Subject: Self-driving robot for disinfectant mist

Hello,

We disinfect schools, clinics and offices. Today our people walk through the rooms in protective suits with hand-held foggers. We want a robot that drives a mapped route by itself and fills the rooms with disinfectant mist. We need 500 a year.

It carries 16 litres of water-based disinfectant, works 4 hours on a charge, and puts out at least 1.8 litres an hour, adjustable on the machine. The mist must hang in the air and leave the floor dry. It should leave at least 1.1 m up, in a direction that staff can set. Cleaners take the tank off without tools. Slopped or weeping liquid must not reach the floor or the electronics.

At most it may be 700 mm long, 450 wide and 1,450 high, and weigh 55 kg empty. It turns on the spot within an 850 mm circle, drives at 1 m/s, climbs 7 degree ramps, crosses 8 mm door strips, and sees obstacles ahead and to both sides. It stops within 0.6 m on a level floor and stays put on a ramp with the power off. If it dies, one person must be able to push it away. It needs a touch screen, on which people will lean with 100 N, and an emergency stop to ISO 13850, between 800 and 1,100 mm up.

It charges itself at our existing dock, 250 mm high and 150 deep from the wall. The dock has two level sprung bars, 26 mm apart, centred 150 mm above the floor. They press with 20 N and give 29.4 V, 10 A. An infrared beacon sits at about 190 mm.

Build cost should stay under 4,500 euro, with tooling spread over three years. Our works does welding, machining, printing, sheet, tube and wood work, and coating. Outside firms supply mouldings, castings, forgings, extrusions, rubber and electronics.

Regards

**Design reasoning**

**What the ramp and the full tank ask**

At the limits the robot weighs 55 + 16 = 71 kg. I size for 8 degrees, which leaves margin on a 7 degree ramp. The slope pulls with 71 × 9.81 × sin 8° = 97 N, and speeding up by 0.6 m/s² adds 43 N. On two 140 mm wheels that is 140 × 0.07 / 2 = 4.9 N m each, before rolling resistance. Holding still takes 3.4 N m each.

**Turning inside 850 mm**

The robot steers by the speed difference of two driven wheels. With the wheels at the front end and casters behind, the far corner of the head would sweep a circle of about 1.1 m. So the wheels sit near the middle, 14 mm ahead of centre, with a caster at each corner. The circle is then about 745 mm.

**Keeping six wheels on the floor**

At the foot of an 8 degree ramp the casters lift the body about 14 mm over the drive wheels. Rigid wheels would hang in the air. Each wheel therefore rides in a milled aluminium carrier on two 12 mm hardened guides with ball bushings. It has 18 mm of travel down and 14.5 up.

Two springs of 0.52 N/mm, compressed by 52 mm, give 54 N. The wheel unit's own weight brings each tyre to about 92 N. At the ramp's foot 78 N remain. The robot, estimated at 44.6 kg empty and 60.6 full, needs 83 N there, so a friction of 83 / 156 = 0.53. Stiffer springs would grip better but take load off the casters. As it is, rated torque could lift the front casters of an empty robot, so the driver limits acceleration to 0.6 m/s².

**Motor and brake in 56 mm**

The battery slides out between the carriers on a sled 122 mm wide. That leaves 56 mm from sled to wheel, too short for an in-line 100 W gear motor. I use outer-rotor motors inside the wheels: 5 N m rated, 10 peak, no reducer. At 164 rpm they give 1.2 m/s.

If the drive wheels briefly carry everything, each takes 348 N, 46 mm outboard of the carrier. That is 16 N m on the C45 axle, whose flatted, bored section has a modulus of about 255 mm³: 62 MPa. Two 6002 bearings straddle the tyre's middle, so this load puts less than 348 N on either; side forces in turns add to it.

A bought spring-applied brake of 4 N m closes whenever its current fails. Two give 8 / 0.07 = 114 N, which stops 71 kg from 1.2 m/s in 0.45 m if the tyres find a friction of 0.62. A twist-lock handle at the back opens both through Bowden cables, so a dead robot can be pushed.

**Making mist that leaves the floor dry**

A pump and nozzle would be simple, but coarse drops fall out and wet the floor. Finer air nozzles need a compressor, which the battery would have to feed. Piezo discs at 1.7 MHz make drops of about 3 µm, by the capillary-wave formula 0.34 × (8πσ/ρf²)^⅓. Six discs should give 2.1 to 2.4 L/h. They come in a bought, potted mist maker, which the liquid cools.

The discs want a steady 35 to 38 mm of liquid above them. Sixteen litres stand about 135 mm deep in this plan, so the discs can't sit in the tank. They lie in a shallow basin below it, and a float lever opens a poppet valve in the tank's floor. The valve closes when the tank is lifted. A 40 m³/h blower draws filtered air, sweeps it over the basin and up a 63 mm PVC pipe. A 45 degree elbow on top turns by hand.

A standpipe in the basin ends 27 mm above the level and leads slops into a closed 1.3 L catch tank. Its sensor stops the mist at 0.5 L.

A splash inside the housing would run through weep holes onto the deck and down to the floor, so there are none. The housing's floor is a closed tray. It holds about 0.8 L up to the drain cock's hole, 10 mm above it, and 0.1 L on a 7 degree ramp. Pillars, foot washers and the heads of the foot screws are bedded in silicone sealant. On the level, an optical sensor in the middle of the floor trips at 1 mm, about 0.07 L, and stops mist and drives. The tray is wiped dry with the basin lifted.

**Plastics where it is wet, sheet where it is dry**

Basin and tank are injection moulded in PP, which stands most water-based disinfectants; the buyer's has yet to be named. The dry housing is ABS. The tank is open below so that it leaves its core; a laser-cut PP floor is welded in. The catch tank is a closed, stepped hollow, so it is rotationally moulded in HDPE.

Moulding or pressing the base too would load its tools onto only 1,500 robots. Laser-cut and bent steel of 1.5 mm, on 3 mm plates, needs no tools of its own. Most inner brackets are aluminium sheet. Hub shells, axles, posts and feet are turned from bar.

**A slot for the scanner**

A scanner on top would miss low obstacles, and the pipe would block it. It stands in a slot 270 to 320 mm above the floor. The slot's rear wall is a wedge, swept back 40 degrees, which leaves about 270 degrees of view. A depth camera looks out below it.

**Hoop, screen and stop**

The head sits on a hoop of rectangular steel tube, behind the tank, so the tank lifts up and forward. The legs stand on the floor plate and are bolted to the deck as well, 250 mm higher. The hoop's corners have no inside radius, which a tube bender can't make, so they are investment cast in weldable steel. The stop button is on the head's back, 974 mm up.

**Power and cables**

At a mean 220 W, a 25.9 V, 35 Ah pack lasts 906 / 220 = 4.1 h, but only while it is new. To serve until 80% of its capacity is left, it needs 220 × 4 / (25.9 × 0.8) = 42.5 Ah. So the pack has 45 Ah, which lasts 1166 / 220 = 5.3 h new and 4.2 h at 80%. The stop button drops two relays, which cut drives and mist, and the brakes close. The computer stays on. Motor and encoder cables leave through the hollow axles, and run in open bends with slack for the suspension. Four head cables run inside the hoop. Leads to the basin's board have slack for lifting it 150 mm.

**Building and servicing**

Casters and wheel units go onto the floor plate first, then electronics, body, deck and hoop. Housing, catch tank and basin follow from above, then head, tank and pipe. The battery goes in last from behind, and its door closes over it. In service the tank comes off by pulling one tab. The battery comes out without turning the robot over.

**Check against the brief**

- Length 613 mm, height 1,295: met.
- Width: met. The body is 360 mm, and casters swung sideways reach 407.
- Turning circle about 745 mm: met.
- Mass: 44.6 kg estimated; to be weighed.
- Tank 16 L: met, it fills 135 of 183 mm. Tool-free removal: met, by one tab.
- Four hours: 5.3 h calculated with a new pack, 4.2 h at 80% of its capacity; to be tested. If the measured draw exceeds 233 W, the pack must grow.
- Output and dry floor: to be tested. Adjustable output: met, by a knob in front.
- Mist height: met, mouth centred at 1,269 mm; its direction turns by hand.
- Speed 1.2 m/s: met. Mapped route: scanner, encoders and computer are in the model; the software has yet to be written and tested.
- Ramp: torque met, 3.4 N m and 0.7 for rolling against 5 rated; grip to be tested, above all on wet floors. Speeding up at the foot asks for (83 + 36) / 156 = 0.76, so the driver must be set gentler there.
- Door strips: to be tested. I expect 8 mm with a run-up at 0.3 m/s. From rest: missed. Full, the heavier caster pair bears at least 205 N and needs 0.89 × 205 = 183 N of push, a friction of 1.0. Larger casters or an automatic run-up must cure it.
- View ahead and to both sides: met at the scanner's height, about 270 degrees. Lower obstacles are seen only ahead, by the depth camera; at the sides: missed. Table edges above the slot: missed too; depth cameras higher up must cover the robot's full height, ahead and to both sides. There are no bumper or cliff sensors, so stairs must be barred on the map. Drop sensors aimed past the stopping distance, low side sensors and a bumper edge must each stop the drives. Still to be worked out are the sensors' places and angles, for both ways of travel and for ramps, which fall away like a step, and the speed from which the robot stops within the edge's give.
- Stopping: 0.45 m calculated, which leaves 0.15 / 1.2 = 0.12 s for the brakes to close; to be tested. A brake stop in reverse gives 32 N m, which is just what lifts the front casters when empty; the longer stance below must cure that.
- Holding on the ramp: brake torque met, 4 N m against 3.4; the tyres' grip is to be tested. Pushing when dead: met by the release handle; rolling at 3% takes 71 × 9.81 × 0.03 = 21 N on the level.
- Emergency stop: height met, 974 mm; ISO 13850 to be assessed, with the stop loop's performance level and that unlatching restarts nothing.
- Touch screen: met, 7 inch. Leaning down on it: met in the plate under the head, at most 34 MPa of 235. The 1.1 mm cover glass isn't shown to bear 100 N; its strength and backing have to be worked out. A level push of 100 N: missed. With the rear casters swung forward, the estimated centre of mass lies 149 mm ahead of their contact, so at most 44.6 × 9.81 × 0.149 / 1.017 = 64 N at the screen's upper edge tips the empty robot backward. The sprung wheels push up ahead of that contact, so the front casters lift at about half of it. Rear casters farther back under a longer base, and ballast in the nose, must keep the front casters down at well over 100 × 1.017 = 102 N m, with the wheels' push counted. Their shares have to be worked out within 55 kg and the 850 mm circle; turning circle and ramp grip will suffer, and the wheels need more upward travel for a ramp's crest.
- Dock: sizes met, contacts 26 mm apart at 150, receiver at 192; docking by itself is to be tested. The head overhangs the contacts by 65 mm, inside the dock's 150.
- Leaks: to be tested. The catch tank takes slops and weeping as long as it is emptied in time, and on the level the housing's tray takes a splash. A splash on a 7 degree ramp, nose up: missed. Anything over 0.1 L runs out round the drain cock there, while the sensor stays dry. A seal must close the gap round the cock. Liquid then reaches the sensor at the latest when it stands 216 × tan 7° + 1 = 28 mm deep at the rear wall, where the filters' openings begin at 44. A valve jammed open: missed. It would outrun catch tank and tray, 16 L against 2.1. A second valve in series, sprung shut and held open from the basin so that the tank still lifts off, must close when the catch tank's or the tray's sensor trips, since the float valve would go on feeding a leaking basin. What holds it open in the wet, and with what force and stroke, has to be worked out.
- Cost: not costed; it must be summed, tooling included, before release. Tool-free sheet work, the cut tank floor and the bought mist maker, motors and brakes serve it.

**Open points**

The model that follows still lacks these changes.

- Hold up its release: stance and ballast, drop, side and high sensors, bumper, door strips from rest, gentler start at a ramp's foot, strength and backing of the screen's glass, second valve, seal round the drain cock.

design.py (build123d, millimetres) builds the pieces and their assembly, and ends with product, the parts list, where each made piece names the folder of its shop programs. Its other words: bodies: what moves as one, the first standing still; joins: how the copies of a body hold; joints: a tree, each at 0 in the pose drawn; stops: copies that meet at the end of a range; couples: gears, screws, belts and cables; followers: pushed along until they touch; rolls: how it runs on the floor; springs: their two ends; cables: drawn only; order: each copy with the way it comes from, and how far; show: about six seconds of the product at work; along: threaded on before the wire is fixed; carries: the load of its use; yearly: how many are made in a year; spec: the ratings, loads, sizes and flows of such a product; drives: what moves each axis; tools: tool points with their payload; tolerances: datums, sizes and fits that matter, by piece. Part 1 of 4:

FILE: design.py
"""Autonomous mist disinfection robot: sheet-steel base on two sprung hub motors, ultrasonic atomizer, mist pipe and display head."""
import math
from functools import cache

from build123d import *


CUT = Mode.SUBTRACT
SIDES = (1, -1)


def tan(degrees):
    return math.tan(math.radians(degrees))


def cos(degrees):
    return math.cos(math.radians(degrees))


def sin(degrees):
    return math.sin(math.radians(degrees))


def both(x, *ys):
    """Places at +x and -x, for each y."""
    return [(s * x, y) for s in SIDES for y in ys]


def grid(centre, dx, dy):
    """The four corners of a hole pattern."""
    return [(centre[0] + i * dx / 2, centre[1] + j * dy / 2) for i in SIDES for j in SIDES]


def ring(d, count, start=0):
    return [(d / 2 * cos(start + 360 * k / count), d / 2 * sin(start + 360 * k / count)) for k in range(count)]


# ---- Stock and standard sizes
SKIN, SHELF_T, PLATE, THIN = 1.52, 1.9, 3.04, 1.21  # sheet gauges
BEND_R = 1.6
SETBACK = SKIN + BEND_R
EDGE_BREAK = 0.3  # on edges that a hand meets; sheets that are too large to tumble get it by brushing in the flat
CLEAR = {3: 3.4, 4: 4.5, 5: 5.5, 6: 6.6}  # clearance holes, ISO 273 medium
PITCH = {3: 0.5, 4: 0.7, 5: 0.8, 6: 1.0}
CLINCH = {3: (4.2, 6.3, 1.5), 4: (5.4, 7.9, 2), 5: (6.4, 8.7, 2), 6: (8.7, 11, 4)}  # self-clinching nuts: hole, body, height
STANDOFF_D = {3: 4.2, 5: 7.1}
SINK_D = 6.72  # countersink for ISO 10642 M3
PILOT_D, BOSS_D, BOSS_H = 2.4, 6.5, 9  # bosses for ST2.9 screws
GROMMET_HOLE, GROMMET_BORE, BUSH_HOLE = 18, 14, 12  # a network plug passes the bare hole, and the split grommet goes in after it
GLAND_D, GLAND_H, GLAND_THREAD, GLAND_HOLE = 20, 18, 10, 20.2  # cable gland M20 x 1.5; its seal is split, and the plugs pass its body

# ---- Base
BASE_W, BASE_L = 360, 540
SKIRT_Z, DECK_Z, CORNER_R = 100, 350, 18
SLOT_Z, BROW_Z, SLOT_END_Y = 270, 320, -27
NOSE_W, NOSE_Y = 60, -152
HALF_W, FRONT_Y, REAR_Y = BASE_W / 2, -BASE_L / 2, BASE_L / 2
FLOOR_Z, LID_Z = SKIRT_Z - PLATE, DECK_Z - PLATE
SHELL_H = LID_Z - SKIRT_Z
WEDGE_ANGLE = 40
FLANGE_W, SILL_W, FLOOR_INSET = 22, 10.5, 7
EYE_Z = 148
EYES = [(-60, 14), (-38, 16), (12, 7), (38, 16), (60, 14)]  # x and diameter of the depth camera's openings
BROW_SCREWS, DECK_SCREWS = both(170, -188), both(170, -140, 20, 230)
SOFFIT_SCREWS = both(102, -108)
PLUG_AT, PLUG_HOLE = (0, -79), 18
SHELL_TABS_X, SHELL_TABS_Y = 165, (-150, 125, 245)
SHELL_SCREWS = both(SHELL_TABS_X, *SHELL_TABS_Y)
DOOR_H, BROW_GAP, SEAM_FOAM = 177, 2, 3  # the lower part of the rear wall is the battery's door; a foam strip fills the seam between brow lid and deck
DOOR_SCREWS, PANEL_SCREWS = both(168, 25, DOOR_H - 22), both(168, DOOR_H + 18, SHELL_H - 18)  # x and height on the rear wall
REAR_SCREWS = DOOR_SCREWS + PANEL_SCREWS
UPRIGHT_D, UPRIGHTS = 15.875, both(95, 225)
TAP_DEPTH, DRILL_DEPTH = 17, 21  # blind threads in uprights, guides and pillars
WHEEL_GROMMETS, RISER_AT, RISER_LEADS = both(122, 115), (-125, 68), ((-3, 5), (3, 4))  # cable ways, and x and diameter of the leads that rise to the atomizer

# ---- Wheels and suspension
WHEEL_D, WHEEL_W, TRACK, AXLE_Y = 140, 45, 280, -14
AXLE_Z, WHEEL_X = WHEEL_D / 2, (TRACK - WHEEL_W) / 2
HUB_D, HUB_BORE, HUB_FLOOR, COVER_T, HUB_BOSS_D = 120, 102, 4, 4, 40  # inside of the hub motor
HUB_SCREWS = ring(111, 6, 30)
BEARING_BORE, BEARING_D, BEARING_W, BEARING_RELIEF = 15, 32, 9, 25  # 6002
BEARING_SEAT, SEAT_LIMITS = BEARING_D - 0.02, [-0.013, 0.012]  # N7, since the outer rings turn under the load; the bearings' C3 play takes up what that closes
INNER_BEARING, OUTER_BEARING = 7, 33  # from the wheel's inner face
SEAL_D, SEAL_W = 28, 5  # shaft seal 15 x 28 x 5
STATOR_D, STATOR_FROM, STATOR_TO, STATOR_WEB, ENCODER_R = 89, 9, 32, 26, 19
AXLE_COLLAR_D, STATOR_SEAT_D, STATOR_FLAT, AXLE_FLATS, FLATS_L, AXLE_BORE = 20, 18, 7.8, 13, 22, 9
AXLE_BORE_END, AXLE_SLOT, LINER_L, LINER_OUT = 21, (17, 29), 65, 4  # the cables' way through the axle
BRAKE_D, BRAKE_T, BRAKE_HUB_D, BRAKE_FLANGE = 83, 19, 28, (50, 3)
BRAKE_HOLES, BRAKE_HUB_SCREWS = [(28, s * 14) for s in SIDES], ring(38, 3)  # up from the axle and along the robot
RELEASE_R, RELEASE_ANGLE, RELEASE_TURN, RELEASE_RING = 56, 80, 22, (74, 4.5, 3)  # the brake's hand lever, from upright; its ring's bore, place and width
RELEASE_STROKE, ABUTMENT = 21, (62, 52)  # a Bowden cable pulls it; the sheath stops up from the axle and along the robot
JACKING_HOLES = ring(111, 2)  # two of the cover's screws, driven in here, lift it off the hub
GUIDE_X, GUIDE_PITCH, GUIDE_D, GUIDE_SOCKET = 80, 80, 12, 5
DROOP, BUMP = 18, 14.5  # the casters bridge the foot of an 8 degree ramp, and lift the body there by 13.6
GUIDE_ROD_D = GUIDE_D - 0.01  # g6
GUIDES = both(GUIDE_X, AXLE_Y - GUIDE_PITCH / 2, AXLE_Y + GUIDE_PITCH / 2)
TOWER_OFFSET = -21  # a post ties each top block to the deck
TOWERS = both(GUIDE_X, AXLE_Y + TOWER_OFFSET)
BAR_W, BAR_L, CARRIER_H, STEM_W, BLOCK_T = 28.575, 112, 70, 44, 12.7
BUSH_D, BUSH_L = 21, 30  # linear ball bushing LM12UU, two on each guide
BUSH_SEAT = BUSH_D + 0.03  # they are set in retaining compound
CUP_D, CUP_H, WASHER_T, SPRING_SEAT_T = 24, 8, 4, 2.5
# The springs give 0.52 N/mm: each tyre presses with 92 N, and with 78 N at a ramp's foot, which drives the full robot up 8 degrees at a friction of 0.53.
# On the level the front casters lift at 32 N m empty and 50 N m full (46 and 72 while the rear ones trail); a brake stop in reverse gives 32 and 42, rated drive 40 and 52.
SPRING_D, SPRING_WIRE, SPRING_COILS, SPRING_FITTED, SPRING_FREE = 18, 1.3, 12, 52, 104
CLAMP_T, CLAMP_PITCH, CLAMP_GAP = 6.35, 28, 0.3
CARRIER_Z = SKIRT_Z + CUP_H + WASHER_T + DROOP
SPRING_Z = CARRIER_Z + CARRIER_H + SPRING_SEAT_T
BLOCK_Z = SPRING_Z + SPRING_FITTED
GUIDE_Z = SKIRT_Z + CUP_H - GUIDE_SOCKET
GUIDE_L = BLOCK_Z + GUIDE_SOCKET - GUIDE_Z
SHELF_Z = BLOCK_Z + BLOCK_T
TOWER_L = LID_Z - SHELF_Z - SHELF_T
FLATS_END = GUIDE_X + BAR_W / 2 - WHEEL_X
AXLE_END = FLATS_END - FLATS_L
GUARD_X, GUARD_L, GUARD_DEPTH, GUARD_Z, GUARD_TAB, GUARD_LIP = 175, 184, 50, 37, 20, 9
GUARD_HOLES = [(x, s * (GUARD_L / 2 + 11)) for x in (-15, -40) for s in SIDES]
GUARD_SCREWS = [(s * (GUARD_X + x), AXLE_Y + y) for s in SIDES for x, y in GUARD_HOLES]
ARCH_X, ARCH_HALF, ARCH_W, ARCH_H, ARCH_FOOT = 142.5, 79.5, 50, 62, 32  # wheel arches keep the tyres' spray out of the base
CASTERS = both(145, -207, 192)
CASTER_D, CASTER_W, CASTER_TRAIL, CASTER_HOLES = 63, 32, 27, (35, 50)
CASTER_PLATE = (50, 65, 3)
CASTER_SCREWS = [p for c in CASTERS for p in grid(c, *CASTER_HOLES)]

# ---- Equipment in the base
PLUG_H = 5  # sockets stand so far out from the bought units
BATTERY, BATTERY_Y, PAD_T, STRAP_W = (118, 215, 120), -113, 3, 32  # it rides in front, on a sled that is drawn out to the rear, between the carriers
BATTERY_LEAD = (-44, 88)  # x and height of the lead on its rear face
BATTERY_PLAY, PAD_L, PAD_X = 0.6, 16, 47
SLED_HALF, SLED_FRONT, SLED_REAR = BATTERY[0] / 2 + BATTERY_PLAY + SKIN, BATTERY_Y - BATTERY[1] / 2 - BATTERY_PLAY - SKIN, REAR_Y - SKIN
SLED_EDGE, SLED_CHEEK, SLED_LIP, SLED_HOLES = 12, 48, 20, both(50, 12)  # its rear lip is the handle, and is screwed to the door at these x and heights
BATTERY_Z = SKIRT_Z + SKIN
STRAP_H = BATTERY[2] + PAD_T + 2 * SKIN
BRIDGE_Y, BRIDGE_HALF, BRIDGE_L, BRIDGE_H, UNIT_UP = 134, 68, 156, 128, 66  # a bridge over the sled carries the power board on top, and driver and converter on its sides
BRIDGE_HOLES = both(BRIDGE_HALF + 10, -60, 60)
CAMERA, CAMERA_Y = (165, 40, 30), -247
CAMERA_HOLES, BRACKET_HOLES = both(45, 0), both(96, 0)
BRACKET_H = EYE_Z - CAMERA[2] / 2 - SKIRT_Z
DRIVER, DRIVER_HOLES = (150, 97, 31), grid((0, 0), 138, 70)
DRIVER_PLUGS = {"left brake": (-35, -20), "left encoder": (-19, -20), "left motor": (-3, -20), "right brake": (-50, 34), "right encoder": (-34, 34), "right motor": (-18, 34),
                "CAN": (0, 34), "supply": (22, 34), "stop": (48, 34)}
CONVERTER, CONVERTER_HOLES, CONVERTER_PLUGS = (74, 90, 32), grid((0, 0), 62, 70), {"in": (-10, 25), "out": (10, -25)}
IMU_AT, IMU, IMU_HOLES = (-102, -160), (60, 36, 18), both(24, 0)
COMPUTER_AT, COMPUTER, COMPUTER_HOLES = (0, 0), (120, 115, 40), (100, 100)
COMPUTER_FRONT, COMPUTER_REAR, COMPUTER_PLUG_Z = {"inertial": -24, "lidar": 0, "camera": 24}, {"mist": -46, "dock": -28, "sense": -10, "supply": 10, "head": 30, "CAN": 48}, 25
SHELF_L = 140
POWER_BOARD, POWER_HOLES, POWER_STANDOFF = (140, 104), (130, 94), 12
POWER_PLUGS = {"battery": (-53, -28), "switch": (-26, -18), "driver": (26, -28), "mist": (52, -28), "charge": (-52, 28), "sense": (-33, 33), "stop": (-16, 28), "release": (-5, 28),
               "computer": (30, 32), "head": (48, 32)}
BOARD_T, BOARD_R = 1.6, 3
LIDAR_Y, LIDAR_D, LIDAR_FLANGE_D, LIDAR_H = -210, 46, 78, 44
LIDAR_HOLES, LIDAR_FLANGE_T = ring(64, 4, 45), 3
LIDAR_SCREWS = [(x, LIDAR_Y + y) for x, y in LIDAR_HOLES]
ROCKER_AT, RELEASE_AT, CHARGE_Z, DOCK_Z = (-70, 205), (0, 222), 50, 92  # x and heights on the rear wall
DOCK_SENSOR, DOCK_EYES, DOCK_HOLES = (64, 18, 18), both(10, 0), both(25, 0)
CHARGE_BLOCK, CONTACT = (130, 56, 4.76), (80, 16)
CONTACT_ROWS, CONTACT_HOLES, CHARGE_HOLES = (-13, 13), both(28, 0), both(56, 0)
CONTACT_SPACER = (6, 3.2, 5)  # longer than the block is thick, so that the terminal is clamped metal on metal

# ---- Atomizer: x and y from the pipe's axis, z from the seam between housing and tank
PIPE_Y, SEAM_Z, SEAM_GAP = 68, 513, 1
BOX_FRONT, BOX_REAR, BOX_CHAMFER = -190, 173, 20
BOX_BOTTOM, BOX_TOP, BOTTOM_R = -141, 219, 30
FRONT_R, REAR_R, SHOULDER_W, SHOULDER_H, FACET_H = 24, 10, 17, 27, 25
WALL, POT_LUG_X = 3, 9.5
DRAFT, PIN_DRAFT = 1, 0.5
BOX_FLOOR = BOX_BOTTOM + WALL
INSIDE_R, ROOT_R = 2, 0.8  # the housing's inside corners, and the roots of its ribs, bosses and latch
TANK_GATE, GATE_POCKET_D, GATE_POCKET_H = (20, -50), 12, 0.7  # a pocket under the black top clears the stub of the tank's gate
WINDOW_W, WINDOW_H, WINDOW_Z = 20, 120, 94
PANE_W = WINDOW_W + 12  # the pane laps the opening from inside
PANEL_W, PANEL_H, PANEL_T, KNOB_Z, KNOB_D, KNOB_H = 136, 95, 2, -57, 48, 13
TOP_W, TOP_FRONT, TOP_REAR, GROOVE_PITCH, BORDER = 276, -140, 159, 30, 14
TOP_FRONT_R, TOP_REAR_R, GROOVE_W, GROOVE_DEPTH = 10, 3, 1.5, 0.5
FILLER_SEAM, FILLER_LEDGE, FILLER_R = 2 * GROOVE_PITCH, 12, 14  # the black top's front corner is the filler's cap, and their seam lies in the second groove from the pipe
KEY_X, KEY_W, KEY_H = 60, 30, 12  # a tongue on the housing's rear wall lets the tank seat one way round only
LATCH_W, LATCH_H = 38, 56  # a tab on that wall snaps over a barb on the tank; a finger pulls it back with 13 N
BARB_W, BARB_Z, BARB_L, BARB_OUT = 22, 42, 8, 2.7
FEET, FOOT_D, FOOT_SPIGOT = both(130, -128, 112), 25.4, 9
FOOT_H = SEAM_Z + BOX_BOTTOM - DECK_Z
PILLARS, PILLAR_D = both(130, -110, 94), 12.7  # they carry the tank down onto the feet's edges
FILTER_Z, FILTER_X, FILTER, FILTER_CUT = -60, 45, (80, 80, 6), 68  # two air filters in the rear wall
MIST_AT, MIST_BOARD, MIST_HOLES = (0, -143), (100, 60), (90, 50)  # it hangs under the basin's tray, above the liquid's level
MIST_PLUGS = {"supply": (12, 18.5), "oscillator": (-14, 18), "blower": (-30, 14), "signal": (30, 20), "knob": (0, -22), "float": (18, -22), "catch": (32, -22), "tank": (-16, -22), "leak": (-42, 0)}
OSC_Y, OSC, OSC_EAR, OSC_LEAD = -14, (126, 76, 38), (162, 16, 1.5), (54, -30)  # the potted mist maker lies in the liquid, which cools it
OSC_HOLES, OSC_PLAY, OSC_LEAD_D = both(75, 0), 3, 6
LEAK_SENSOR, LEAK_AT, COAMING_H = (20, 36, 8), (-30, -30), 15  # the housing's floor is a closed tray for splashes, and a coaming keeps them from the cables' way
SEAT_Z, TRAY_Z, RIM_Z, TANK_FLOOR_T, POCKET_DEPTH = 27, 25, -9, 6, 5  # basin and tank floor
TANK_FLOOR_TOP, WELD_ROOM = SEAT_Z + TANK_FLOOR_T, 6  # the basin's bevel clears the 4 mm fillet weld under the tank's floor
PILLAR_L = TRAY_Z - POCKET_DEPTH - WALL - BOX_FLOOR
WELL_W, WELL_FRONT, WELL_REAR, WELL_Z, WELL_DRAFT = 200, -98, 72, -58, 1.5
LEDGE_W, LEDGE_REAR, LEDGE_Z, PORT_Y, PORT = 90, 142, 7, 108, (52, 24)  # the blower's port opens 40 above the liquid
GASKET_T, GASKET_IN, GASKET_OUT, WELL_R, BAFFLE_H = 3, 2.2, 7.2, 12, 9
BLOWER_HOLES = [(0, PORT_Y - 23), (0, PORT_Y + 23)]
DISC_PITCH, DISC_D, DISC_SEAL_D, DISC_HOLE, DISC_SEAT_D, DISC_DEPTH, DISC_ROOM, DISC_SEAL_T = (36, 34), 20, 25, 16, 26, 9, 6, 5
DISC_RING_T = DISC_DEPTH - 0.8 * DISC_SEAL_T  # a threaded ring squeezes each seal by a fifth, all round
DISCS = [(i * DISC_PITCH[0], j * DISC_PITCH[1] / 2) for i in (1, 0, -1) for j in SIDES]  # six discs give 2.1 to 2.4 L an hour
DRAIN_AT, DRAIN_SOCKET, DRAIN_SPIGOT, SPIGOT_OD = (82, 52), 12, 18, 12.8  # beside the float, so that a slope hardly moves its lip against the level
STANDPIPE_D, STANDPIPE_BORE, OVERFLOW_Z = 12, 8, 2  # its lip stands 27 above the level; pulled out, it drains the well into the catch tank
DRAIN_RIB_D, DRAIN_SEAL = 28, (30, 12, 4)  # an open-cell foam washer closes the catch tank's mouth, and lets its air out
CATCH_PLAN = [(-110, 34), (73, 34), (73, -98), (144, -98), (144, 84), (118, 84), (118, 138), (40, 138), (40, 84), (-110, 84)]  # 1.3 L, round the basin's pocket and the blower
CATCH_H, CATCH_R, CATCH_EDGE, CATCH_MOUTH, CATCH_PLAY = 63, 10, 8, 19, 1
COCK_AT, COCK_HOLE, COCK_BOSS_D, G_QUARTER = (79, -120), 16, 16, (13.16, 1.337)  # x and z of the drain cock on the rear wall; thread G1/4
CATCH_SENSOR_X, CATCH_SENSOR = -86, (30, 12, 28)  # it stands before the catch tank's wall, and trips at 0.5 L
SWITCH_AT, SENSOR_AT, SENSOR_HOLES = (0, -78), (145, -10), [(0, -22), (0, 22)]
WELL_GLAND_AT, GLAND_STEP = (80, -81), (58, -61)  # the mist maker's lead leaves through a step in the well's corner, above the level
LEVER_Y, VALVE_X, PIVOT_X, FLOAT_X, LEVER_Z, PIVOT_Z, PLINTH_Z = 46, -62, -46, 44, 10, -1, -18  # the poppet's tip clears a bench by 9.5
FLOAT_D, FLOAT_H, FLOAT_NECK = 44, 35, 9
PIVOT_W, PIVOT_HOLES, LEVER_W = 22, both(9, 0), 25.4
VALVE_D, VALVE_TOP, VALVE_WEB, VALVE_PORTS, STEM_D = 22, 30, 24, ring(11, 4), 4  # the seat lies in a sump, so that the tank runs dry
VALVE_SUMP_D, VALVE_FLANGE_D, VALVE_FOOT = 30, 36, LEVER_Z + 6
CLIP_Z, VALVE_SEAL_T, VALVE_RIM = LEVER_Z + 1.5, 2, 15  # the washer seals on a rim 0.5 wide
VALVE_SPRING_D, VALVE_WIRE, VALVE_SPRING_FREE = 5, 0.3, 16
VALVE_SPRING_L = VALVE_WEB - CLIP_Z - 0.6
STRAINER_D, STRAINER_H = 31.2, 16  # a 0.3 mm mesh keeps dirt off the valve's seat
CHIMNEY_D, CHIMNEY_SPIGOT = 72.9, 70.4  # the spigot passes the tank's floor, and is fillet welded to it from below
COLLAR_D, COLLAR_TOP_D, COLLAR_H, COLLAR_SPIGOT = 97, 76, 30, 45
COLLAR_RING, OUTLET_RING = (67, 3), (59, 2.5)  # bore and cord; both O-rings are greased, and squeezed by a fifth
COLLAR_GROOVE, COLLAR_RING_Z = (67.8, 4.15), -12  # diameter and width
PIPE_D, PIPE_BORE, ELBOW_BORE, OUTLET_Z = 63, 55.4, 57, 1181  # PVC-U pipe d63 x 3.8, EN 1452
SOCKET_D, SOCKET_L, SOCKET_DEPTH, ELBOW_D, ELBOW_LEG, ELBOW_ANGLE = 75, 35, 37.5, 70, 51.5, 45  # its 45 degree elbow
PIPE_L = OUTLET_Z + SOCKET_DEPTH - SEAM_Z - BOX_TOP
OUTLET_GROOVE, RING_DOWN = (59.2, 3.15), 8  # diameter and width

# ---- Hoop and head
TUBE_W, TUBE_D, TUBE_WALL, TUBE_R = 38.1, 25.4, 1.5, 2.5
LEG_X, HOOP_Y, HOOP_TOP = 123, 255.5, 909
HOOP_FOOT_T, LUG_L, LUG_HOLES, LEG_HOLES = 6.35, 48, (-26, -50), both(9, 0)  # the legs stand on the floor plate, and a lug holds each to the deck
LEG_Z, LEG_CABLE_Z = SKIRT_Z + HOOP_FOOT_T, 265
LEG_L = HOOP_TOP - TUBE_W - LEG_Z
LEG_SCREWS = [(s * LEG_X + x, HOOP_Y) for s in SIDES for x, _ in LEG_HOLES]
HOOP_BAR_L = 2 * LEG_X - TUBE_W
HOOP_SCREWS = both(LEG_X, *(HOOP_Y + y for y in LUG_HOLES))
HEAD_Y, HEAD_W, HEAD_L, HEAD_H, FACE_LEAN, BACK_LEAN, BACK_LIP = 252, 210, 186, 108, 22, 30, 8
HEAD_PLATE, HEAD_HOLES, HOOD_SCREWS = (160, 104), (140, 84), both(95, -60, 55)
HEAD_Z, HEAD_BOLTS = HOOP_TOP + PLATE, grid((0, HOOP_Y - HEAD_Y), *HEAD_HOLES)
CROWN_FRONT, CROWN_REAR = -HEAD_L / 2 + HEAD_H * tan(FACE_LEAN), HEAD_L / 2 - HEAD_H * tan(BACK_LEAN)
TURRET_Y, TURRET_D, TURRET_H, TURRET_WALL, TURRET_FLOOR, LENS_D = (CROWN_FRONT + CROWN_REAR) / 2 - 1, 70, 47, 3, 3, 66
TURRET_HOLES = both(14, 0)
BUTTON_X = -62
SCREEN, SCREEN_BODY = (202, 110), (165, 100, 6)  # cover glass, and the 7 inch panel behind it
FACE_L = HEAD_H / cos(FACE_LEAN)
HEAD_BOARD_AT, HEAD_BOARD_HOLES, HEAD_STANDOFF = (0, -40), (58, 49), 8
HEAD_PLUGS = {"supply": (34, -13), "network": (-34, -13), "display": (34, 0), "speaker": (34, 13), "camera": (-34, 0), "button": (-34, 13)}
SPEAKER_UP, SPEAKER_D = 55, 40
STOP_AT, STOP_HOLE, STOP_KEY = (-45, 8), 22.3, (3.2, 24.1)  # on the head's back, from the speaker; IEC 60947-5-1 hole with its key notch


# ---- Features that many pieces share
def block(x0, x1, y0, y1, z0, z1, mode=Mode.ADD):
    with Locations(((x0 + x1) / 2, (y0 + y1) / 2, (z0 + z1) / 2)):
        Box(abs(x1 - x0), abs(y1 - y0), abs(z1 - z0), mode=mode)


def slab(w, l, z0, z1, r=0, at=(0, 0), taper=0, mode=Mode.ADD, plane=Plane.XY):
    """A rectangle with corners of radius r, extruded from z0 to z1; with taper it narrows on the way."""
    with BuildSketch(plane.offset(z0)) as s, Locations(at):
        RectangleRounded(w, l, r) if r else Rectangle(w, l)
    raise_from(s.sketch, z1 - z0, taper, mode)


def raise_from(sketch, amount, taper=0, mode=Mode.ADD):
    faces = [f if amount > 0 else -f for f in sketch.faces()]
    extrude(faces, abs(amount), taper=taper, mode=mode)


def posts(d, z0, z1, places=((0, 0),), taper=0, mode=Mode.ADD, plane=Plane.XY):
    """Round posts from z0 to z1; with taper they narrow on the way."""
    ends = (d / 2, d / 2 - abs(z1 - z0) * tan(taper))[::1 if z1 > z0 else -1]
    with Locations(plane), Locations(*[(x, y, (z0 + z1) / 2) for x, y in places]):
        Cone(*ends, abs(z1 - z0), mode=mode) if taper else Cylinder(d / 2, abs(z1 - z0), mode=mode)


def holes(d, z0, z1, places=((0, 0),), taper=0, plane=Plane.XY):
    posts(d, z0, z1, places, taper, CUT, plane)


def tapped(d, z, way, places=((0, 0),), thread=TAP_DEPTH, depth=DRILL_DEPTH):
    """Blind tapped holes that run from the face at z, up (way = 1) or down (-1)."""
    holes(d, z, z + way * thread, places)
    holes(d - PITCH[d], z, z + way * depth, places)


def countersinks(z, way, places):
    holes(SINK_D, z, z + way * (SINK_D - 3) / 2, places, taper=45)


def bosses(z, way, places, height=BOSS_H):
    """Screw bosses that stand on a wall at z, open at their tips."""
    posts(BOSS_D, z, z + way * height, places, taper=1)
    holes(PILOT_D, z + way * height, z, places, PIN_DRAFT)


def sockets(z, places, plane=Plane.XY, w=12):
    """Sockets for keyed plugs, on the face at z."""
    for x, y in places:
        slab(w, 8, z, z + PLUG_H, 1, (x, y), plane=plane)
        slab(3, 1, z, z + PLUG_H, 0, (x, y + 4.5), plane=plane)


def prism(points, z0, z1, r=0, mode=Mode.ADD, plane=Plane.XY):
    with BuildSketch(plane.offset(z0)) as s:
        Polygon(*points, align=None)
        if r:
            fillet(s.vertices(), r)
    extrude(s.sketch, z1 - z0, dir=plane.z_dir, mode=mode)


def turned(points, mode=Mode.ADD):
    """Revolves a half section, given as (diameter, z), about z."""
    with BuildSketch(Plane.XZ) as s:
        Polygon(*[(d / 2, z) for d, z in points], align=None)
    revolve(s.sketch, Axis.Z, mode=mode)


def flange(start, end, out, toward, length=0, angle=90, t=SKIN, r=BEND_R, outline=None):
    """Bends a leg off the edge start-end of a sheet's outer face. The sheet runs along out and folds toward its inner side.
    length: the leg's flat; outline: its shape as (along the edge, along the leg). Returns the plane of the leg's outer face."""
    start, end, out, toward = map(Vector, (start, end, out, toward))
    edge, hinge = (end - start).normalized(), Axis(start + toward * (r + t), out.cross(toward))
    revolve(Face(Wire.make_polygon([start, end, end + toward * t, start + toward * t])), hinge, angle)
    root = start + out * (r + t) * sin(angle) + toward * (r + t) * (1 - cos(angle))
    along, inward = out * cos(angle) + toward * sin(angle), toward * cos(angle) - out * sin(angle)
    width = (end - start).length
    outline = outline or [(0, 0), (width, 0), (width, length), (0, length)]
    extrude(Face(Wire.make_polygon([root + edge * u + along * v for u, v in outline])), t, dir=inward)
    return Plane(root, edge, inward)


def break_edges(sheet, t, size):
    """Chamfers the cut edges on both faces of a sheet that is t thick, all but its bend reliefs. Size 0 leaves them as the laser cuts them."""
    normals = {}
    for face in sheet.faces():
        for edge in face.edges():
            normals.setdefault(edge, []).append(face.normal_at(edge @ 0.5))
    if size:
        chamfer([edge for edge, n in normals.items() if n[0].get_angle(n[-1]) > 45 and edge.length > 4 * t], size)


X, Y, Z = Vector(1, 0, 0), Vector(0, 1, 0), Vector(0, 0, 1)
FLIP, TO_REAR, TO_FRONT = Rot(180, 0, 0), Rot(-90, 0, 0), Rot(90, 0, 0)


# ---- Frame and covers of the base
def make_floor_plate(edge_break=EDGE_BREAK):
    with BuildPart() as p:
        slab(BASE_W - 2 * FLOOR_INSET, BASE_L - 2 * FLOOR_INSET, 0, PLATE, CORNER_R - FLOOR_INSET)
        for s in SIDES:
            slab(2 * (HALF_W - WHEEL_X + 3), WHEEL_D + 12, 0, PLATE, 3, (s * HALF_W, AXLE_Y), mode=CUT)
            slab(2 * (HALF_W - GUIDE_X - BAR_W / 2 + 1), BRAKE_D + 23, 0, PLATE, 3, (s * HALF_W, AXLE_Y - s * 10), mode=CUT)  # the brake and its lever
            slab(BAR_W + 16, STEM_W + 6, 0, PLATE, 3, (s * (GUIDE_X + 3), AXLE_Y), mode=CUT)
        break_edges(p.part, PLATE, edge_break)
        holes(CLEAR[6], 0, PLATE, GUIDES + UPRIGHTS + LEG_SCREWS)
        holes(CLEAR[4], 0, PLATE, SHELL_SCREWS + BRACKET_SCREWS + BRIDGE_SCREWS + GUARD_SCREWS)
        holes(CLINCH[6][0], 0, PLATE, CASTER_SCREWS)
        holes(CLINCH[4][0], 0, PLATE, IMU_SCREWS)
        holes(GROMMET_HOLE, 0, PLATE, WHEEL_GROMMETS)
    return p.part


BRACKET_SCREWS = [(x, CAMERA_Y + y) for x, y in BRACKET_HOLES]
BRIDGE_SCREWS = [(x, BRIDGE_Y + y) for x, y in BRIDGE_HOLES]
IMU_SCREWS = [(IMU_AT[0] + y, IMU_AT[1] + x) for x, y in IMU_HOLES]


def make_body_shell(edge_break=EDGE_BREAK):
    """Front and both sides in one sheet, with flanges for deck, floor plate and rear panel."""
    front_h, brow = SLOT_Z - SKIRT_Z, BROW_Z - SKIRT_Z
    tangent, rear, top = FRONT_Y + CORNER_R, REAR_Y - SKIN - SETBACK, SHELL_H - SETBACK
    sill, stop = tangent + 12, rear - 2
    side = [(tangent, 0), (sill - 2, 0), (sill - 2, SETBACK + 1.5), (sill, SETBACK + 1.5), (sill, SETBACK), (rear, SETBACK), (rear, top),
            (FRONT_Y, top), (FRONT_Y, brow), (SLOT_END_Y, brow), (SLOT_END_Y, front_h), (tangent, front_h)]
    wide, narrow = FLANGE_W + 2 - SETBACK, SILL_W - SETBACK  # the sill is narrow where it passes wheels and casters
    tabs = [(y + dy - sill, v) for y in SHELL_TABS_Y[::-1] for dy, v in ((14, narrow), (12, wide), (-12, wide), (-14, narrow))]
    with BuildPart() as p:
        block(CORNER_R - HALF_W, HALF_W - CORNER_R, FRONT_Y, FRONT_Y + SKIN, 0, front_h)
        for s in SIDES:
            x, corner = s * HALF_W, s * (HALF_W - CORNER_R)
            flange((corner, FRONT_Y, 0), (corner, FRONT_Y, front_h), X * s, Y, r=CORNER_R - SKIN, outline=[(z, y - tangent) for y, z in side])
            flange((x, FRONT_Y + 2, top), (x, stop, top), Z, X * -s, FLANGE_W - SETBACK)
            flange((x, sill, SETBACK), (x, stop, SETBACK), -Z, X * -s, outline=[(0, 0), (stop - sill, 0), (stop - sill, narrow), *tabs, (0, narrow)])
            flange((x, rear, SETBACK + 2), (x, rear, top - 2), Y, X * -s, FLANGE_W - SETBACK)
        for x, d in EYES:
            holes(d, -FRONT_Y, -FRONT_Y - SKIN, [(x, EYE_Z - SKIRT_Z)], plane=Plane.XZ)
        break_edges(p.part, SKIN, edge_break)
        holes(CLINCH[3][0], SHELL_H - SKIN, SHELL_H, BROW_SCREWS + DECK_SCREWS)
        holes(CLINCH[4][0], 0, SKIN, SHELL_SCREWS)
        holes(CLINCH[4][0], SKIN - REAR_Y, 2 * SKIN - REAR_Y, REAR_SCREWS, plane=Plane.XZ)
    return p.part


def wedge(x, behind=0):
    """The y of the slot's rear wall at x."""
    return NOSE_Y + behind + max(abs(x) - NOSE_W / 2, 0) * tan(WEDGE_ANGLE)


def slot_outline(front):
    inner = HALF_W - SKIN
    return [(-inner, front), (inner, front), *((x, wedge(x, 8)) for x in (inner, NOSE_W / 2, -NOSE_W / 2, -inner))]


def make_slot_floor():
    with BuildPart() as p:
        prism(slot_outline(FRONT_Y + SKIN), 0, SKIN)
        fillet(p.edges().filter_by(Axis.Z).group_by(Axis.Y)[0], CORNER_R - SKIN)
        holes(CLINCH[3][0], 0, SKIN, LIDAR_SCREWS)
        holes(GROMMET_HOLE, 0, SKIN, [(0, LIDAR_Y)])
    return p.part


def make_slot_wall(edge_break=EDGE_BREAK):
    """The wedge behind the lidar, which leaves it 270 degrees of view."""
    back = SETBACK * tan(WEDGE_ANGLE / 2)
    leg = (HALF_W - SKIN - NOSE_W / 2) / cos(WEDGE_ANGLE) - back
    with BuildPart() as p:
        block(back - NOSE_W / 2, NOSE_W / 2 - back, 0, SKIN, 0, BROW_Z - SLOT_Z)
        for s in SIDES:
            x = s * (NOSE_W / 2 - back)
            flange((x, 0, 0), (x, 0, BROW_Z - SLOT_Z), X * s, Y, leg, WEDGE_ANGLE)
        break_edges(p.part, SKIN, edge_break)
    return p.part


def make_soffit():
    """Roof of the lidar slot and front face of the brow."""
    inner, front = HALF_W - SKIN, FRONT_Y + SETBACK
    with BuildPart() as p:
        prism(slot_outline(front), 0, SKIN)
        flange((-inner, front, 0), (inner, front, 0), -Y, Z, LID_Z - BROW_Z - SETBACK)
        holes(STANDOFF_D[5], 0, SKIN, SOFFIT_SCREWS)
        holes(9, 0, SKIN, LIDAR_SCREWS)  # with the brow lid off, a driver reaches the lidar's screws
    return p.part


def make_deck(edge_break=EDGE_BREAK):
    with BuildPart() as p:
        slab(BASE_W, REAR_Y - NOSE_Y, 0, PLATE, 1, (0, (REAR_Y + NOSE_Y) / 2))
        for s in SIDES:  # notches for the hoop's legs
            slab(TUBE_W + 1, 2 * TUBE_D + 1, 0, PLATE, 0, (s * LEG_X, HOOP_Y + TUBE_D / 2), mode=CUT)
        break_edges(p.part, PLATE, edge_break)
        holes(CLEAR[3], 0, PLATE, DECK_SCREWS)
        countersinks(PLATE, -1, DECK_SCREWS)
        holes(CLEAR[5], 0, PLATE, SOFFIT_SCREWS)
        holes(CLEAR[6], 0, PLATE, UPRIGHTS + TOWERS)
        holes(CLINCH[5][0], 0, PLATE, FOOT_SCREWS)
        holes(CLINCH[6][0], 0, PLATE, HOOP_SCREWS)
        holes(PLUG_HOLE, 0, PLATE, [PLUG_AT])
        holes(GLAND_HOLE, 0, PLATE, [RISER_AT])
    return p.part


FOOT_SCREWS = [(x, PIPE_Y + y) for x, y in FEET]


def make_brow_lid(edge_break=EDGE_BREAK):
    rear = NOSE_Y - BROW_GAP
    with BuildPart() as p:
        slab(BASE_W, rear - FRONT_Y, 0, PLATE, 1, (0, (rear + FRONT_Y) / 2))
        break_edges(p.part, PLATE, edge_break)
        holes(CLEAR[3], 0, PLATE, BROW_SCREWS)
        countersinks(PLATE, -1, BROW_SCREWS)
    return p.part


def keyed_hole(place, plane=Plane.XY):
    """A 22 mm panel hole with its key notch."""
    holes(STOP_HOLE, -SKIN, 2 * SKIN, [place], plane=plane)
    slab(STOP_KEY[0], 2 * (STOP_KEY[1] - STOP_HOLE), -SKIN, 2 * SKIN, 0, (place[0], place[1] - STOP_HOLE / 2), mode=CUT, plane=plane)


def make_rear_panel(edge_break=EDGE_BREAK):
    """Seen from inside; y is the height above the skirt's edge."""
    low = DOOR_H + SEAM_GAP
    with BuildPart() as p:
        slab(BASE_W, SHELL_H - low, 0, SKIN, 1, (0, (SHELL_H + low) / 2))
        break_edges(p.part, SKIN, edge_break)
        holes(CLEAR[4], 0, SKIN, PANEL_SCREWS)
        slab(30.2, 22.2, 0, SKIN, 0, ROCKER_AT, mode=CUT)  # cut-out for a 30 x 22 rocker switch
        keyed_hole(RELEASE_AT)
    return p.part


def make_battery_door(edge_break=EDGE_BREAK):
    """Seen from inside, like the panel above it."""
    with BuildPart() as p:
        slab(BASE_W, DOOR_H, 0, SKIN, 1, (0, DOOR_H / 2))
        holes(12, 0, SKIN, [(x, DOCK_Z) for x, _ in DOCK_EYES])
        slab(CONTACT[0] + 4, CHARGE_BLOCK[1] - 4, 0, SKIN, 4, (0, CHARGE_Z), mode=CUT)  # clear of the terminals, however they turn
        with BuildSketch(), Locations((0, 132)), GridLocations(80, 10, 3, 5):
            SlotOverall(60, 4)
        extrude(amount=SKIN, mode=CUT)
        break_edges(p.part, SKIN, edge_break)
        holes(CLEAR[4], 0, SKIN, DOOR_SCREWS + SLED_HOLES)
        holes(CLEAR[3], 0, SKIN, [(x, DOCK_Z) for x, _ in DOCK_HOLES])
        holes(CLINCH[4][0], 0, SKIN, [(x, CHARGE_Z) for x, _ in CHARGE_HOLES])
    return p.part


def make_charge_block():
    w, h, t = CHARGE_BLOCK
    with BuildPart() as p:
        slab(w, h, 0, t, 6)
        holes(CLEAR[4], 0, t, CHARGE_HOLES)
        holes(CLEAR[3], 0, t, CONTACT_SCREWS[::2])
        holes(CONTACT_SPACER[0] + 0.2, 0, t, TERMINAL_SCREWS)
    return p.part


CONTACT_SCREWS = [(x, y) for y in CONTACT_ROWS for x, _ in CONTACT_HOLES]
TERMINAL_SCREWS, TERMINAL_Z = CONTACT_SCREWS[1::2], CHARGE_BLOCK[2] - CONTACT_SPACER[2]


def make_charge_contact():
    with BuildPart() as p:
        slab(*CONTACT, 0, PLATE, 4)
        holes(CLEAR[3], 0, PLATE, CONTACT_HOLES)
        countersinks(PLATE, -1, CONTACT_HOLES)
    return p.part


def rod_section(d, length, chamfer=0.5):
    return [(0, 0), (d - 2 * chamfer, 0), (d, chamfer), (d, length - chamfer), (d - 2 * chamfer, length), (0, length)]


def tapped_rod(d, length, thread):
    with BuildPart() as p:
        turned(rod_section(d, length))
        tapped(thread, 0, 1)
        tapped(thread, length, -1)
    return p.part


def make_upright():
    return tapped_rod(UPRIGHT_D, SHELL_H, 6)


def make_tower_post():
    return tapped_rod(UPRIGHT_D, TOWER_L, 6)


def make_shelf():
    """Carries the computer, and ties the two top blocks together."""
    half, edge = GUIDE_X + BAR_W / 2, SHELF_L / 2 - 2 - SHELF_T
    with BuildPart() as p:
        block(-half, half, -edge, edge, 0, SHELF_T)
        for s in SIDES:
            flange((-half, s * edge, 0), (half, s * edge, 0), Y * s, Z, 9, t=SHELF_T, r=2)
        holes(CLEAR[6], 0, SHELF_T, GUIDES + TOWERS)
        holes(CLEAR[3], 0, SHELF_T, grid(COMPUTER_AT, *COMPUTER_HOLES))
    return p.part


def hat(half, width, height, foot):
    """A hat section along x, whose legs stand half from the middle on the outside."""
    block(SETBACK - half, half - SETBACK, -width / 2, width / 2, height - SKIN, height)
    for s in SIDES:
        x, knee = s * (half - SETBACK), s * (half - SKIN)
        flange((x, -width / 2, height), (x, width / 2, height), X * s, -Z, height - 2 * SETBACK)
        flange((knee, -width / 2, SETBACK), (knee, width / 2, SETBACK), -Z, X * s, foot - BEND_R)


def make_camera_bracket():
    with BuildPart() as p:
        hat(78, 28, BRACKET_H, 27)
        holes(CLINCH[4][0], 0, SKIN, BRACKET_HOLES)
        holes(CLEAR[3], BRACKET_H - SKIN, BRACKET_H, CAMERA_HOLES)
    return p.part


def make_battery_strap():
    with BuildPart() as p:
        hat(SLED_HALF + 1 + SKIN, STRAP_W, STRAP_H, 18)
    return p.part


def make_battery_tray():
    """A sled on the floor plate. The battery stands between its front lip and two tabs that turn in from its cheeks."""
    half, front, rear = SLED_HALF - SETBACK, SLED_FRONT + SETBACK, SLED_REAR - SETBACK
    tab = BATTERY_Y + BATTERY[1] / 2 + BATTERY_PLAY - BEND_R
    low, high, step, length = SLED_EDGE - SETBACK, SLED_CHEEK - SETBACK, tab - front - 2, rear - front - 4
    with BuildPart() as p:
        block(-half, half, front, rear, 0, SKIN)
        for y, way in ((front, -Y), (rear, Y)):
            flange((2 - half, y, 0), (half - 2, y, 0), way, Z, SLED_LIP - SETBACK)
        for s in SIDES:
            flange((s * half, front + 2, 0), (s * half, rear - 2, 0), X * s, Z, outline=[(0, 0), (length, 0), (length, low), (step, low), (step, high), (0, high)])
            flange((s * SLED_HALF, tab, SLED_CHEEK - 20), (s * SLED_HALF, tab, SLED_CHEEK), Y, X * -s, 10)
        for y in (30, 170):  # windows that lighten it
            slab(80, 120, 0, SKIN, 10, (0, y), mode=CUT)
        holes(CLINCH[4][0], -SLED_REAR, SKIN - SLED_REAR, SLED_HOLES, plane=Plane.XZ)
    return p.part


BRIDGE_SIDES = [Plane((s * BRIDGE_HALF, 0, UNIT_UP), Y * s, X * s) for s in SIDES]
BOARD_POSTS = grid((0, 0), *POWER_HOLES[::-1])


def make_bridge():
    with BuildPart() as p:
        hat(BRIDGE_HALF, BRIDGE_L, BRIDGE_H, 18)
        holes(CLINCH[4][0], 0, SKIN, BRIDGE_HOLES)
        holes(STANDOFF_D[3], BRIDGE_H - SKIN, BRIDGE_H, BOARD_POSTS)
        for side, places in zip(BRIDGE_SIDES, (DRIVER_HOLES, CONVERTER_HOLES)):
            holes(CLINCH[4][0], -SKIN, 0, places, plane=side)
    return p.part


ARCH_HOLES = [(y, ARCH_X - GUARD_X - x) for x, y in GUARD_HOLES]


def make_wheel_arch():
    """Spans the wheel along x; its cheek, at +y, closes the inboard side round the brake."""
    half, notch = ARCH_HALF - SETBACK - 1.5, BRAKE_D / 2 + 2.5
    drop, above = ARCH_H - SETBACK - 0.5, SKIRT_Z + ARCH_H - SETBACK - (AXLE_Z + BUMP + notch)
    cheek = [(half, 0), (half, 2), (ARCH_HALF, 2), (ARCH_HALF, drop), (notch, drop), (notch, above)]
    with BuildPart() as p:
        hat(ARCH_HALF, ARCH_W, ARCH_H, ARCH_FOOT)
        flange((-half, ARCH_W / 2, ARCH_H), (half, ARCH_W / 2, ARCH_H), Y, -Z, outline=[(half + u, v) for u, v in cheek] + [(half - u, v) for u, v in cheek[::-1]])
        holes(CLINCH[4][0], 0, SKIN, ARCH_HOLES)
    return p.part


def make_wheel_guard(edge_break=EDGE_BREAK):
    """Hangs under the floor plate; x = 0 is its outer face."""
    h, edge = FLOOR_Z - GUARD_Z, GUARD_L / 2 - SETBACK
    with BuildPart() as p:
        block(-SKIN, 0, -edge, edge, SETBACK - h, -SETBACK + 1)
        flange((0, 2 - edge, SETBACK - h), (0, edge - 2, SETBACK - h), -Z, -X, GUARD_LIP - SETBACK)  # stiffens it against a kick
        for s in SIDES:
            flange((0, s * edge, SETBACK - h + 1), (0, s * edge, -SETBACK), Y * s, -X, GUARD_DEPTH - SETBACK)
            inner = s * (GUARD_L / 2 - SKIN)
            flange((-SETBACK - 3, inner, -SETBACK), (-GUARD_DEPTH, inner, -SETBACK), Z, Y * s, GUARD_TAB - BEND_R)
        break_edges(p.part, SKIN, edge_break)
        holes(CLEAR[4], -SKIN, 0, GUARD_HOLES)
    return p.part


# ---- Suspension
GUIDE_HOLES = [(0, s * GUIDE_PITCH / 2) for s in SIDES]
CLAMP_HOLES = [(0, s * CLAMP_PITCH / 2) for s in SIDES]
CARRIER_FOOT, CARRIER_WAIST = CLAMP_GAP - AXLE_FLATS / 2, CARRIER_Z - AXLE_Z
CARRIER_TOP, CARRIER_SLOT_W = CARRIER_WAIST + CARRIER_H, BEARING_BORE + 0.2


def make_carrier():
    """Slides on the two guides; the axle's flats lie in its slot, about the origin."""
    with BuildPart() as p:
        slab(BAR_W, BAR_L, CARRIER_WAIST, CARRIER_TOP)
        slab(BAR_W, STEM_W, CARRIER_FOOT, CARRIER_WAIST)
        slab(BAR_W, CARRIER_SLOT_W, CARRIER_FOOT, AXLE_FLATS / 2, mode=CUT)
        holes(BUSH_SEAT, CARRIER_WAIST, CARRIER_TOP, GUIDE_HOLES)
        holes(BUSH_SEAT + 1, CARRIER_TOP, CARRIER_TOP - 0.5, GUIDE_HOLES, taper=45)
        tapped(6, CARRIER_TOP, -1)
        tapped(5, CARRIER_FOOT, 1, CLAMP_HOLES)
        holes(CLEAR[4], -BAR_W, BAR_W, [(y, z) for z, y in BRAKE_HOLES], plane=Plane.YZ)
    return p.part


def make_axle_clamp():
    with BuildPart() as p:
        slab(BAR_W, STEM_W, 0, CLAMP_T, 2)
        holes(CLEAR[5], 0, CLAMP_T, CLAMP_HOLES)
    return p.part


def make_guide():
    return tapped_rod(GUIDE_ROD_D, GUIDE_L, 6)


CUP_SECTION = [(CLEAR[6], 0), (CUP_D, 0), (CUP_D, CUP_H - 0.5), (CUP_D - 1, CUP_H), (GUIDE_D + 1, CUP_H), (GUIDE_D, CUP_H - 0.5),
               (GUIDE_D, CUP_H - GUIDE_SOCKET), (CLEAR[6], CUP_H - GUIDE_SOCKET)]


def make_guide_foot():
    with BuildPart() as p:
        turned(CUP_SECTION)
    return p.part

def make_top_block():
    with BuildPart() as p:
        slab(BAR_W, BAR_L, 0, BLOCK_T)
        holes(CLEAR[6], 0, BLOCK_T, GUIDE_HOLES + [(0, TOWER_OFFSET)])
        holes(GUIDE_D, 0, GUIDE_SOCKET, GUIDE_HOLES)
        holes(GUIDE_D + 1, 0, 0.5, GUIDE_HOLES, taper=45)
    return p.part


def sleeve(outer, bore, length, z=0):
    with BuildPart() as p:
        posts(outer, z, z + length)
        holes(bore, z, z + length)
    return p.part


def make_wheel_spring():
    return sleeve(SPRING_D, SPRING_D - 2 * SPRING_WIRE, SPRING_FITTED)


def make_buffer():
    with BuildPart() as p:
        posts(20, 0, SPRING_FITTED + SPRING_SEAT_T - BUMP)
        posts(6, -12, 0)
    return p.part


# ---- Hub motor: z runs outward from the wheel's inner face, x is up
SHOULDER = INNER_BEARING + BEARING_W
AXLE_TIP, BEARING_FLOOR = OUTER_BEARING + BEARING_W - 0.5, OUTER_BEARING + BEARING_W
OUTER_SHOULDER = OUTER_BEARING - 0.15  # end float, so that the cover's screws don't preload the bearings
AXLE_NECK, AXLE_SEAT, STATOR_FIT = BEARING_BORE - 0.1, BEARING_BORE - 0.01, STATOR_SEAT_D + 0.04  # ground: g6, on which the standing inner rings slide, and s5
SLOT_SIZE = (AXLE_SLOT[1] - AXLE_SLOT[0], AXLE_BORE + 0.5)
AXLE_SECTION = [(0, AXLE_END), (AXLE_NECK - 1, AXLE_END), (AXLE_NECK, AXLE_END + 0.5), (AXLE_NECK, FLATS_END - 2), (AXLE_SEAT, FLATS_END), (AXLE_SEAT, SHOULDER), (AXLE_COLLAR_D, SHOULDER),
                (AXLE_COLLAR_D, STATOR_WEB), (STATOR_FIT, STATOR_WEB), (STATOR_FIT, OUTER_SHOULDER - 0.4), (STATOR_FIT - 0.8, OUTER_SHOULDER),
                (AXLE_SEAT, OUTER_SHOULDER), (AXLE_SEAT, AXLE_TIP - 0.5), (AXLE_SEAT - 1, AXLE_TIP), (0, AXLE_TIP)]


def make_axle():
    with BuildPart() as p:
        turned(AXLE_SECTION)
        turned([(0, AXLE_END), (AXLE_BORE, AXLE_END), (AXLE_BORE, AXLE_BORE_END), (0, AXLE_BORE_END + 0.3 * AXLE_BORE)], CUT)
        for s in SIDES:
            block(s * AXLE_FLATS / 2, s * AXLE_COLLAR_D, -AXLE_COLLAR_D, AXLE_COLLAR_D, AXLE_END, FLATS_END, CUT)
        block(STATOR_FLAT, AXLE_COLLAR_D, -AXLE_COLLAR_D, AXLE_COLLAR_D, STATOR_WEB, OUTER_BEARING, CUT)
        with BuildSketch(Plane.YZ), Locations((0, sum(AXLE_SLOT) / 2)):
            SlotOverall(*SLOT_SIZE, rotation=90)
        extrude(amount=AXLE_COLLAR_D, mode=CUT)
    return p.part


def make_edge_strip():
    with BuildPart() as p:  # lines the axle's cable slot
        with BuildSketch(Plane.YZ.offset(STATOR_FLAT - 3.5)), Locations((0, sum(AXLE_SLOT) / 2)):
            SlotOverall(*(size - 0.05 for size in SLOT_SIZE), rotation=90)
            SlotOverall(*(size - 1.05 for size in SLOT_SIZE), rotation=90, mode=CUT)
        extrude(amount=3.5)
    return p.part


MAGNET_END = STATOR_TO + 1
HUB_SECTION = [(0, WHEEL_W), (HUB_D - 2, WHEEL_W), (HUB_D, WHEEL_W - 1), (HUB_D, COVER_T), (HUB_BORE + 1, COVER_T), (HUB_BORE, COVER_T + 0.5), (HUB_BORE, OUTER_BEARING),
               (BEARING_D + 1, OUTER_BEARING), (BEARING_SEAT, OUTER_BEARING + 0.5), (BEARING_SEAT, BEARING_FLOOR), (BEARING_RELIEF, BEARING_FLOOR), (BEARING_RELIEF, BEARING_FLOOR + 0.7), (0, BEARING_FLOOR + 0.7)]
HUB_TAP, HUB_DRILL, TROUGH_D, TROUGH_W = 8, 11, 68, 19.05


def make_hub_shell():
    with BuildPart() as p:
        turned(HUB_SECTION)
        with BuildSketch(Plane.XY.offset(OUTER_BEARING)):  # trough that lightens the floor
            Circle((TROUGH_D + TROUGH_W) / 2)
            Circle((TROUGH_D - TROUGH_W) / 2, mode=CUT)
        extrude(amount=WHEEL_W - HUB_FLOOR - OUTER_BEARING, mode=CUT)
        tapped(3, COVER_T, 1, HUB_SCREWS, HUB_TAP, HUB_DRILL)
    return p.part


COVER_D, PILOT_DIA, PILOT_END = HUB_D - 0.4, HUB_BORE - 0.05, COVER_T + 2
COVER_SECTION = [(SEAL_D + 1, 0), (COVER_D - 2 * EDGE_BREAK, 0), (COVER_D, EDGE_BREAK), (COVER_D, COVER_T), (PILOT_DIA, COVER_T), (PILOT_DIA, PILOT_END - 0.5), (PILOT_DIA - 1, PILOT_END), (HUB_BOSS_D + 4, PILOT_END),
                 (HUB_BOSS_D + 4, SHOULDER - 4), (HUB_BOSS_D, SHOULDER - 4), (HUB_BOSS_D, SHOULDER - 0.5), (HUB_BOSS_D - 1, SHOULDER), (BEARING_D + 1, SHOULDER), (BEARING_SEAT, SHOULDER - 0.5),
                 (BEARING_SEAT, INNER_BEARING), (BEARING_RELIEF, INNER_BEARING), (BEARING_RELIEF, SEAL_W), (SEAL_D, SEAL_W), (SEAL_D, 0.5)]


def make_hub_cover():
    with BuildPart() as p:
        turned(COVER_SECTION)
        holes(CLEAR[3], 0, COVER_T, HUB_SCREWS)
        countersinks(0, 1, HUB_SCREWS)
        holes(3, 0, COVER_T, JACKING_HOLES)
        tapped(3, 0, 1, BRAKE_HUB_SCREWS, BRAKE_TAP, BRAKE_DRILL)
    return p.part


BRAKE_TAP, BRAKE_DRILL, BRAKE_THREAD = 7, 9, 9


def make_brake_body():
    """Springs clamp its friction disc until the coil is fed. It is screwed to the carrier, round the axle."""
    face, (bore, start, width), (x, y) = FLATS_END + BRAKE_T, RELEASE_RING, ABUTMENT
    with BuildPart() as p:
        posts(BRAKE_D, FLATS_END, face)
        chamfer(p.edges().filter_by(GeomType.CIRCLE), 1)
        holes(BEARING_BORE + 3, FLATS_END, face)
        holes(BRAKE_HUB_D + 0.4, face - 9, face)
        holes(4, FLATS_END, FLATS_END + BRAKE_THREAD, BRAKE_HOLES)
        turned([(d, FLATS_END + z) for d, z in ((bore, start), (BRAKE_D, start), (BRAKE_D, start + width), (bore, start + width))], CUT)
        prism([(30, 18), (x + 4, y - 5), (x + 4, y + 5), (x - 4, y + 5), (20, 30)], FLATS_END, FLATS_END + start - 1)
        slab(8, 10, FLATS_END, FLATS_END + 11, 0, ABUTMENT)
        holes(5, x - 4, x + 4, [(y, RELEASE_Z)], plane=Plane.YZ)
    return p.part


RELEASE_Z = FLATS_END + RELEASE_RING[1] + RELEASE_RING[2] / 2
LEVER_TIP = (RELEASE_R * cos(RELEASE_ANGLE), RELEASE_R * sin(RELEASE_ANGLE))


def make_brake_lever():
    """A ring on ball ramps, which aren't drawn: turned, it lifts the armature off the disc, and the brake's springs turn it back."""
    bore, half = RELEASE_RING[0] + 0.2, RELEASE_RING[2] / 2 - 0.1
    with BuildPart() as p:
        with BuildSketch(Plane.XY.offset(RELEASE_Z)):
            Circle(BRAKE_D / 2)
            SlotCenterPoint([v / 2 for v in LEVER_TIP], LEVER_TIP, 10)
            Circle(bore / 2, mode=CUT)
        extrude(amount=half, both=True)
    return p.part


def make_brake_hub():
    """Turns with the wheel, and carries the brake's disc on its splines, which aren't drawn."""
    d, t = BRAKE_FLANGE
    with BuildPart() as p:
        posts(d, -t, 0)
        posts(BRAKE_HUB_D, FLATS_END + BRAKE_T - 8, -t)
        holes(BEARING_BORE + 3, FLATS_END, 0)
        holes(CLEAR[3], -t, 0, BRAKE_HUB_SCREWS)
        countersinks(-t, 1, BRAKE_HUB_SCREWS)
    return p.part


def make_stator():
    with BuildPart() as p:
        posts(STATOR_D, STATOR_FROM, STATOR_TO)
        holes(58, STATOR_FROM, STATOR_WEB)
        with BuildSketch(Plane.XY.offset(STATOR_WEB)):
            Circle(STATOR_SEAT_D / 2)
            with Locations((STATOR_FLAT + 5, 0)):
                Rectangle(10, STATOR_SEAT_D, mode=CUT)
        extrude(amount=OUTER_BEARING - STATOR_WEB, mode=CUT)
    return p.part


def make_encoder_head():
    with BuildPart() as p:
        block(ENCODER_R, ENCODER_R + 8, -8, 8, SHOULDER + 1, STATOR_WEB)
    return p.part


def make_tyre():
    with BuildPart() as p:
        posts(WHEEL_D, 0, WHEEL_W)
        fillet(p.edges().filter_by(GeomType.CIRCLE), 7)
        holes(HUB_D + 0.1, 0, WHEEL_W)
    return p.part


# ---- Caster: the origin is the middle of its top plate, and the wheel trails toward +y
CASTER_AXLE = CASTER_D / 2 - FLOOR_Z


def make_caster_plate():
    with BuildPart() as p:
        slab(*CASTER_PLATE[:2], -CASTER_PLATE[2], 0, 5)
        posts(40, -12, -CASTER_PLATE[2])
        holes(12.1, -12, -3)
        holes(CLEAR[6], -CASTER_PLATE[2], 0, grid((0, 0), *CASTER_HOLES))
    return p.part
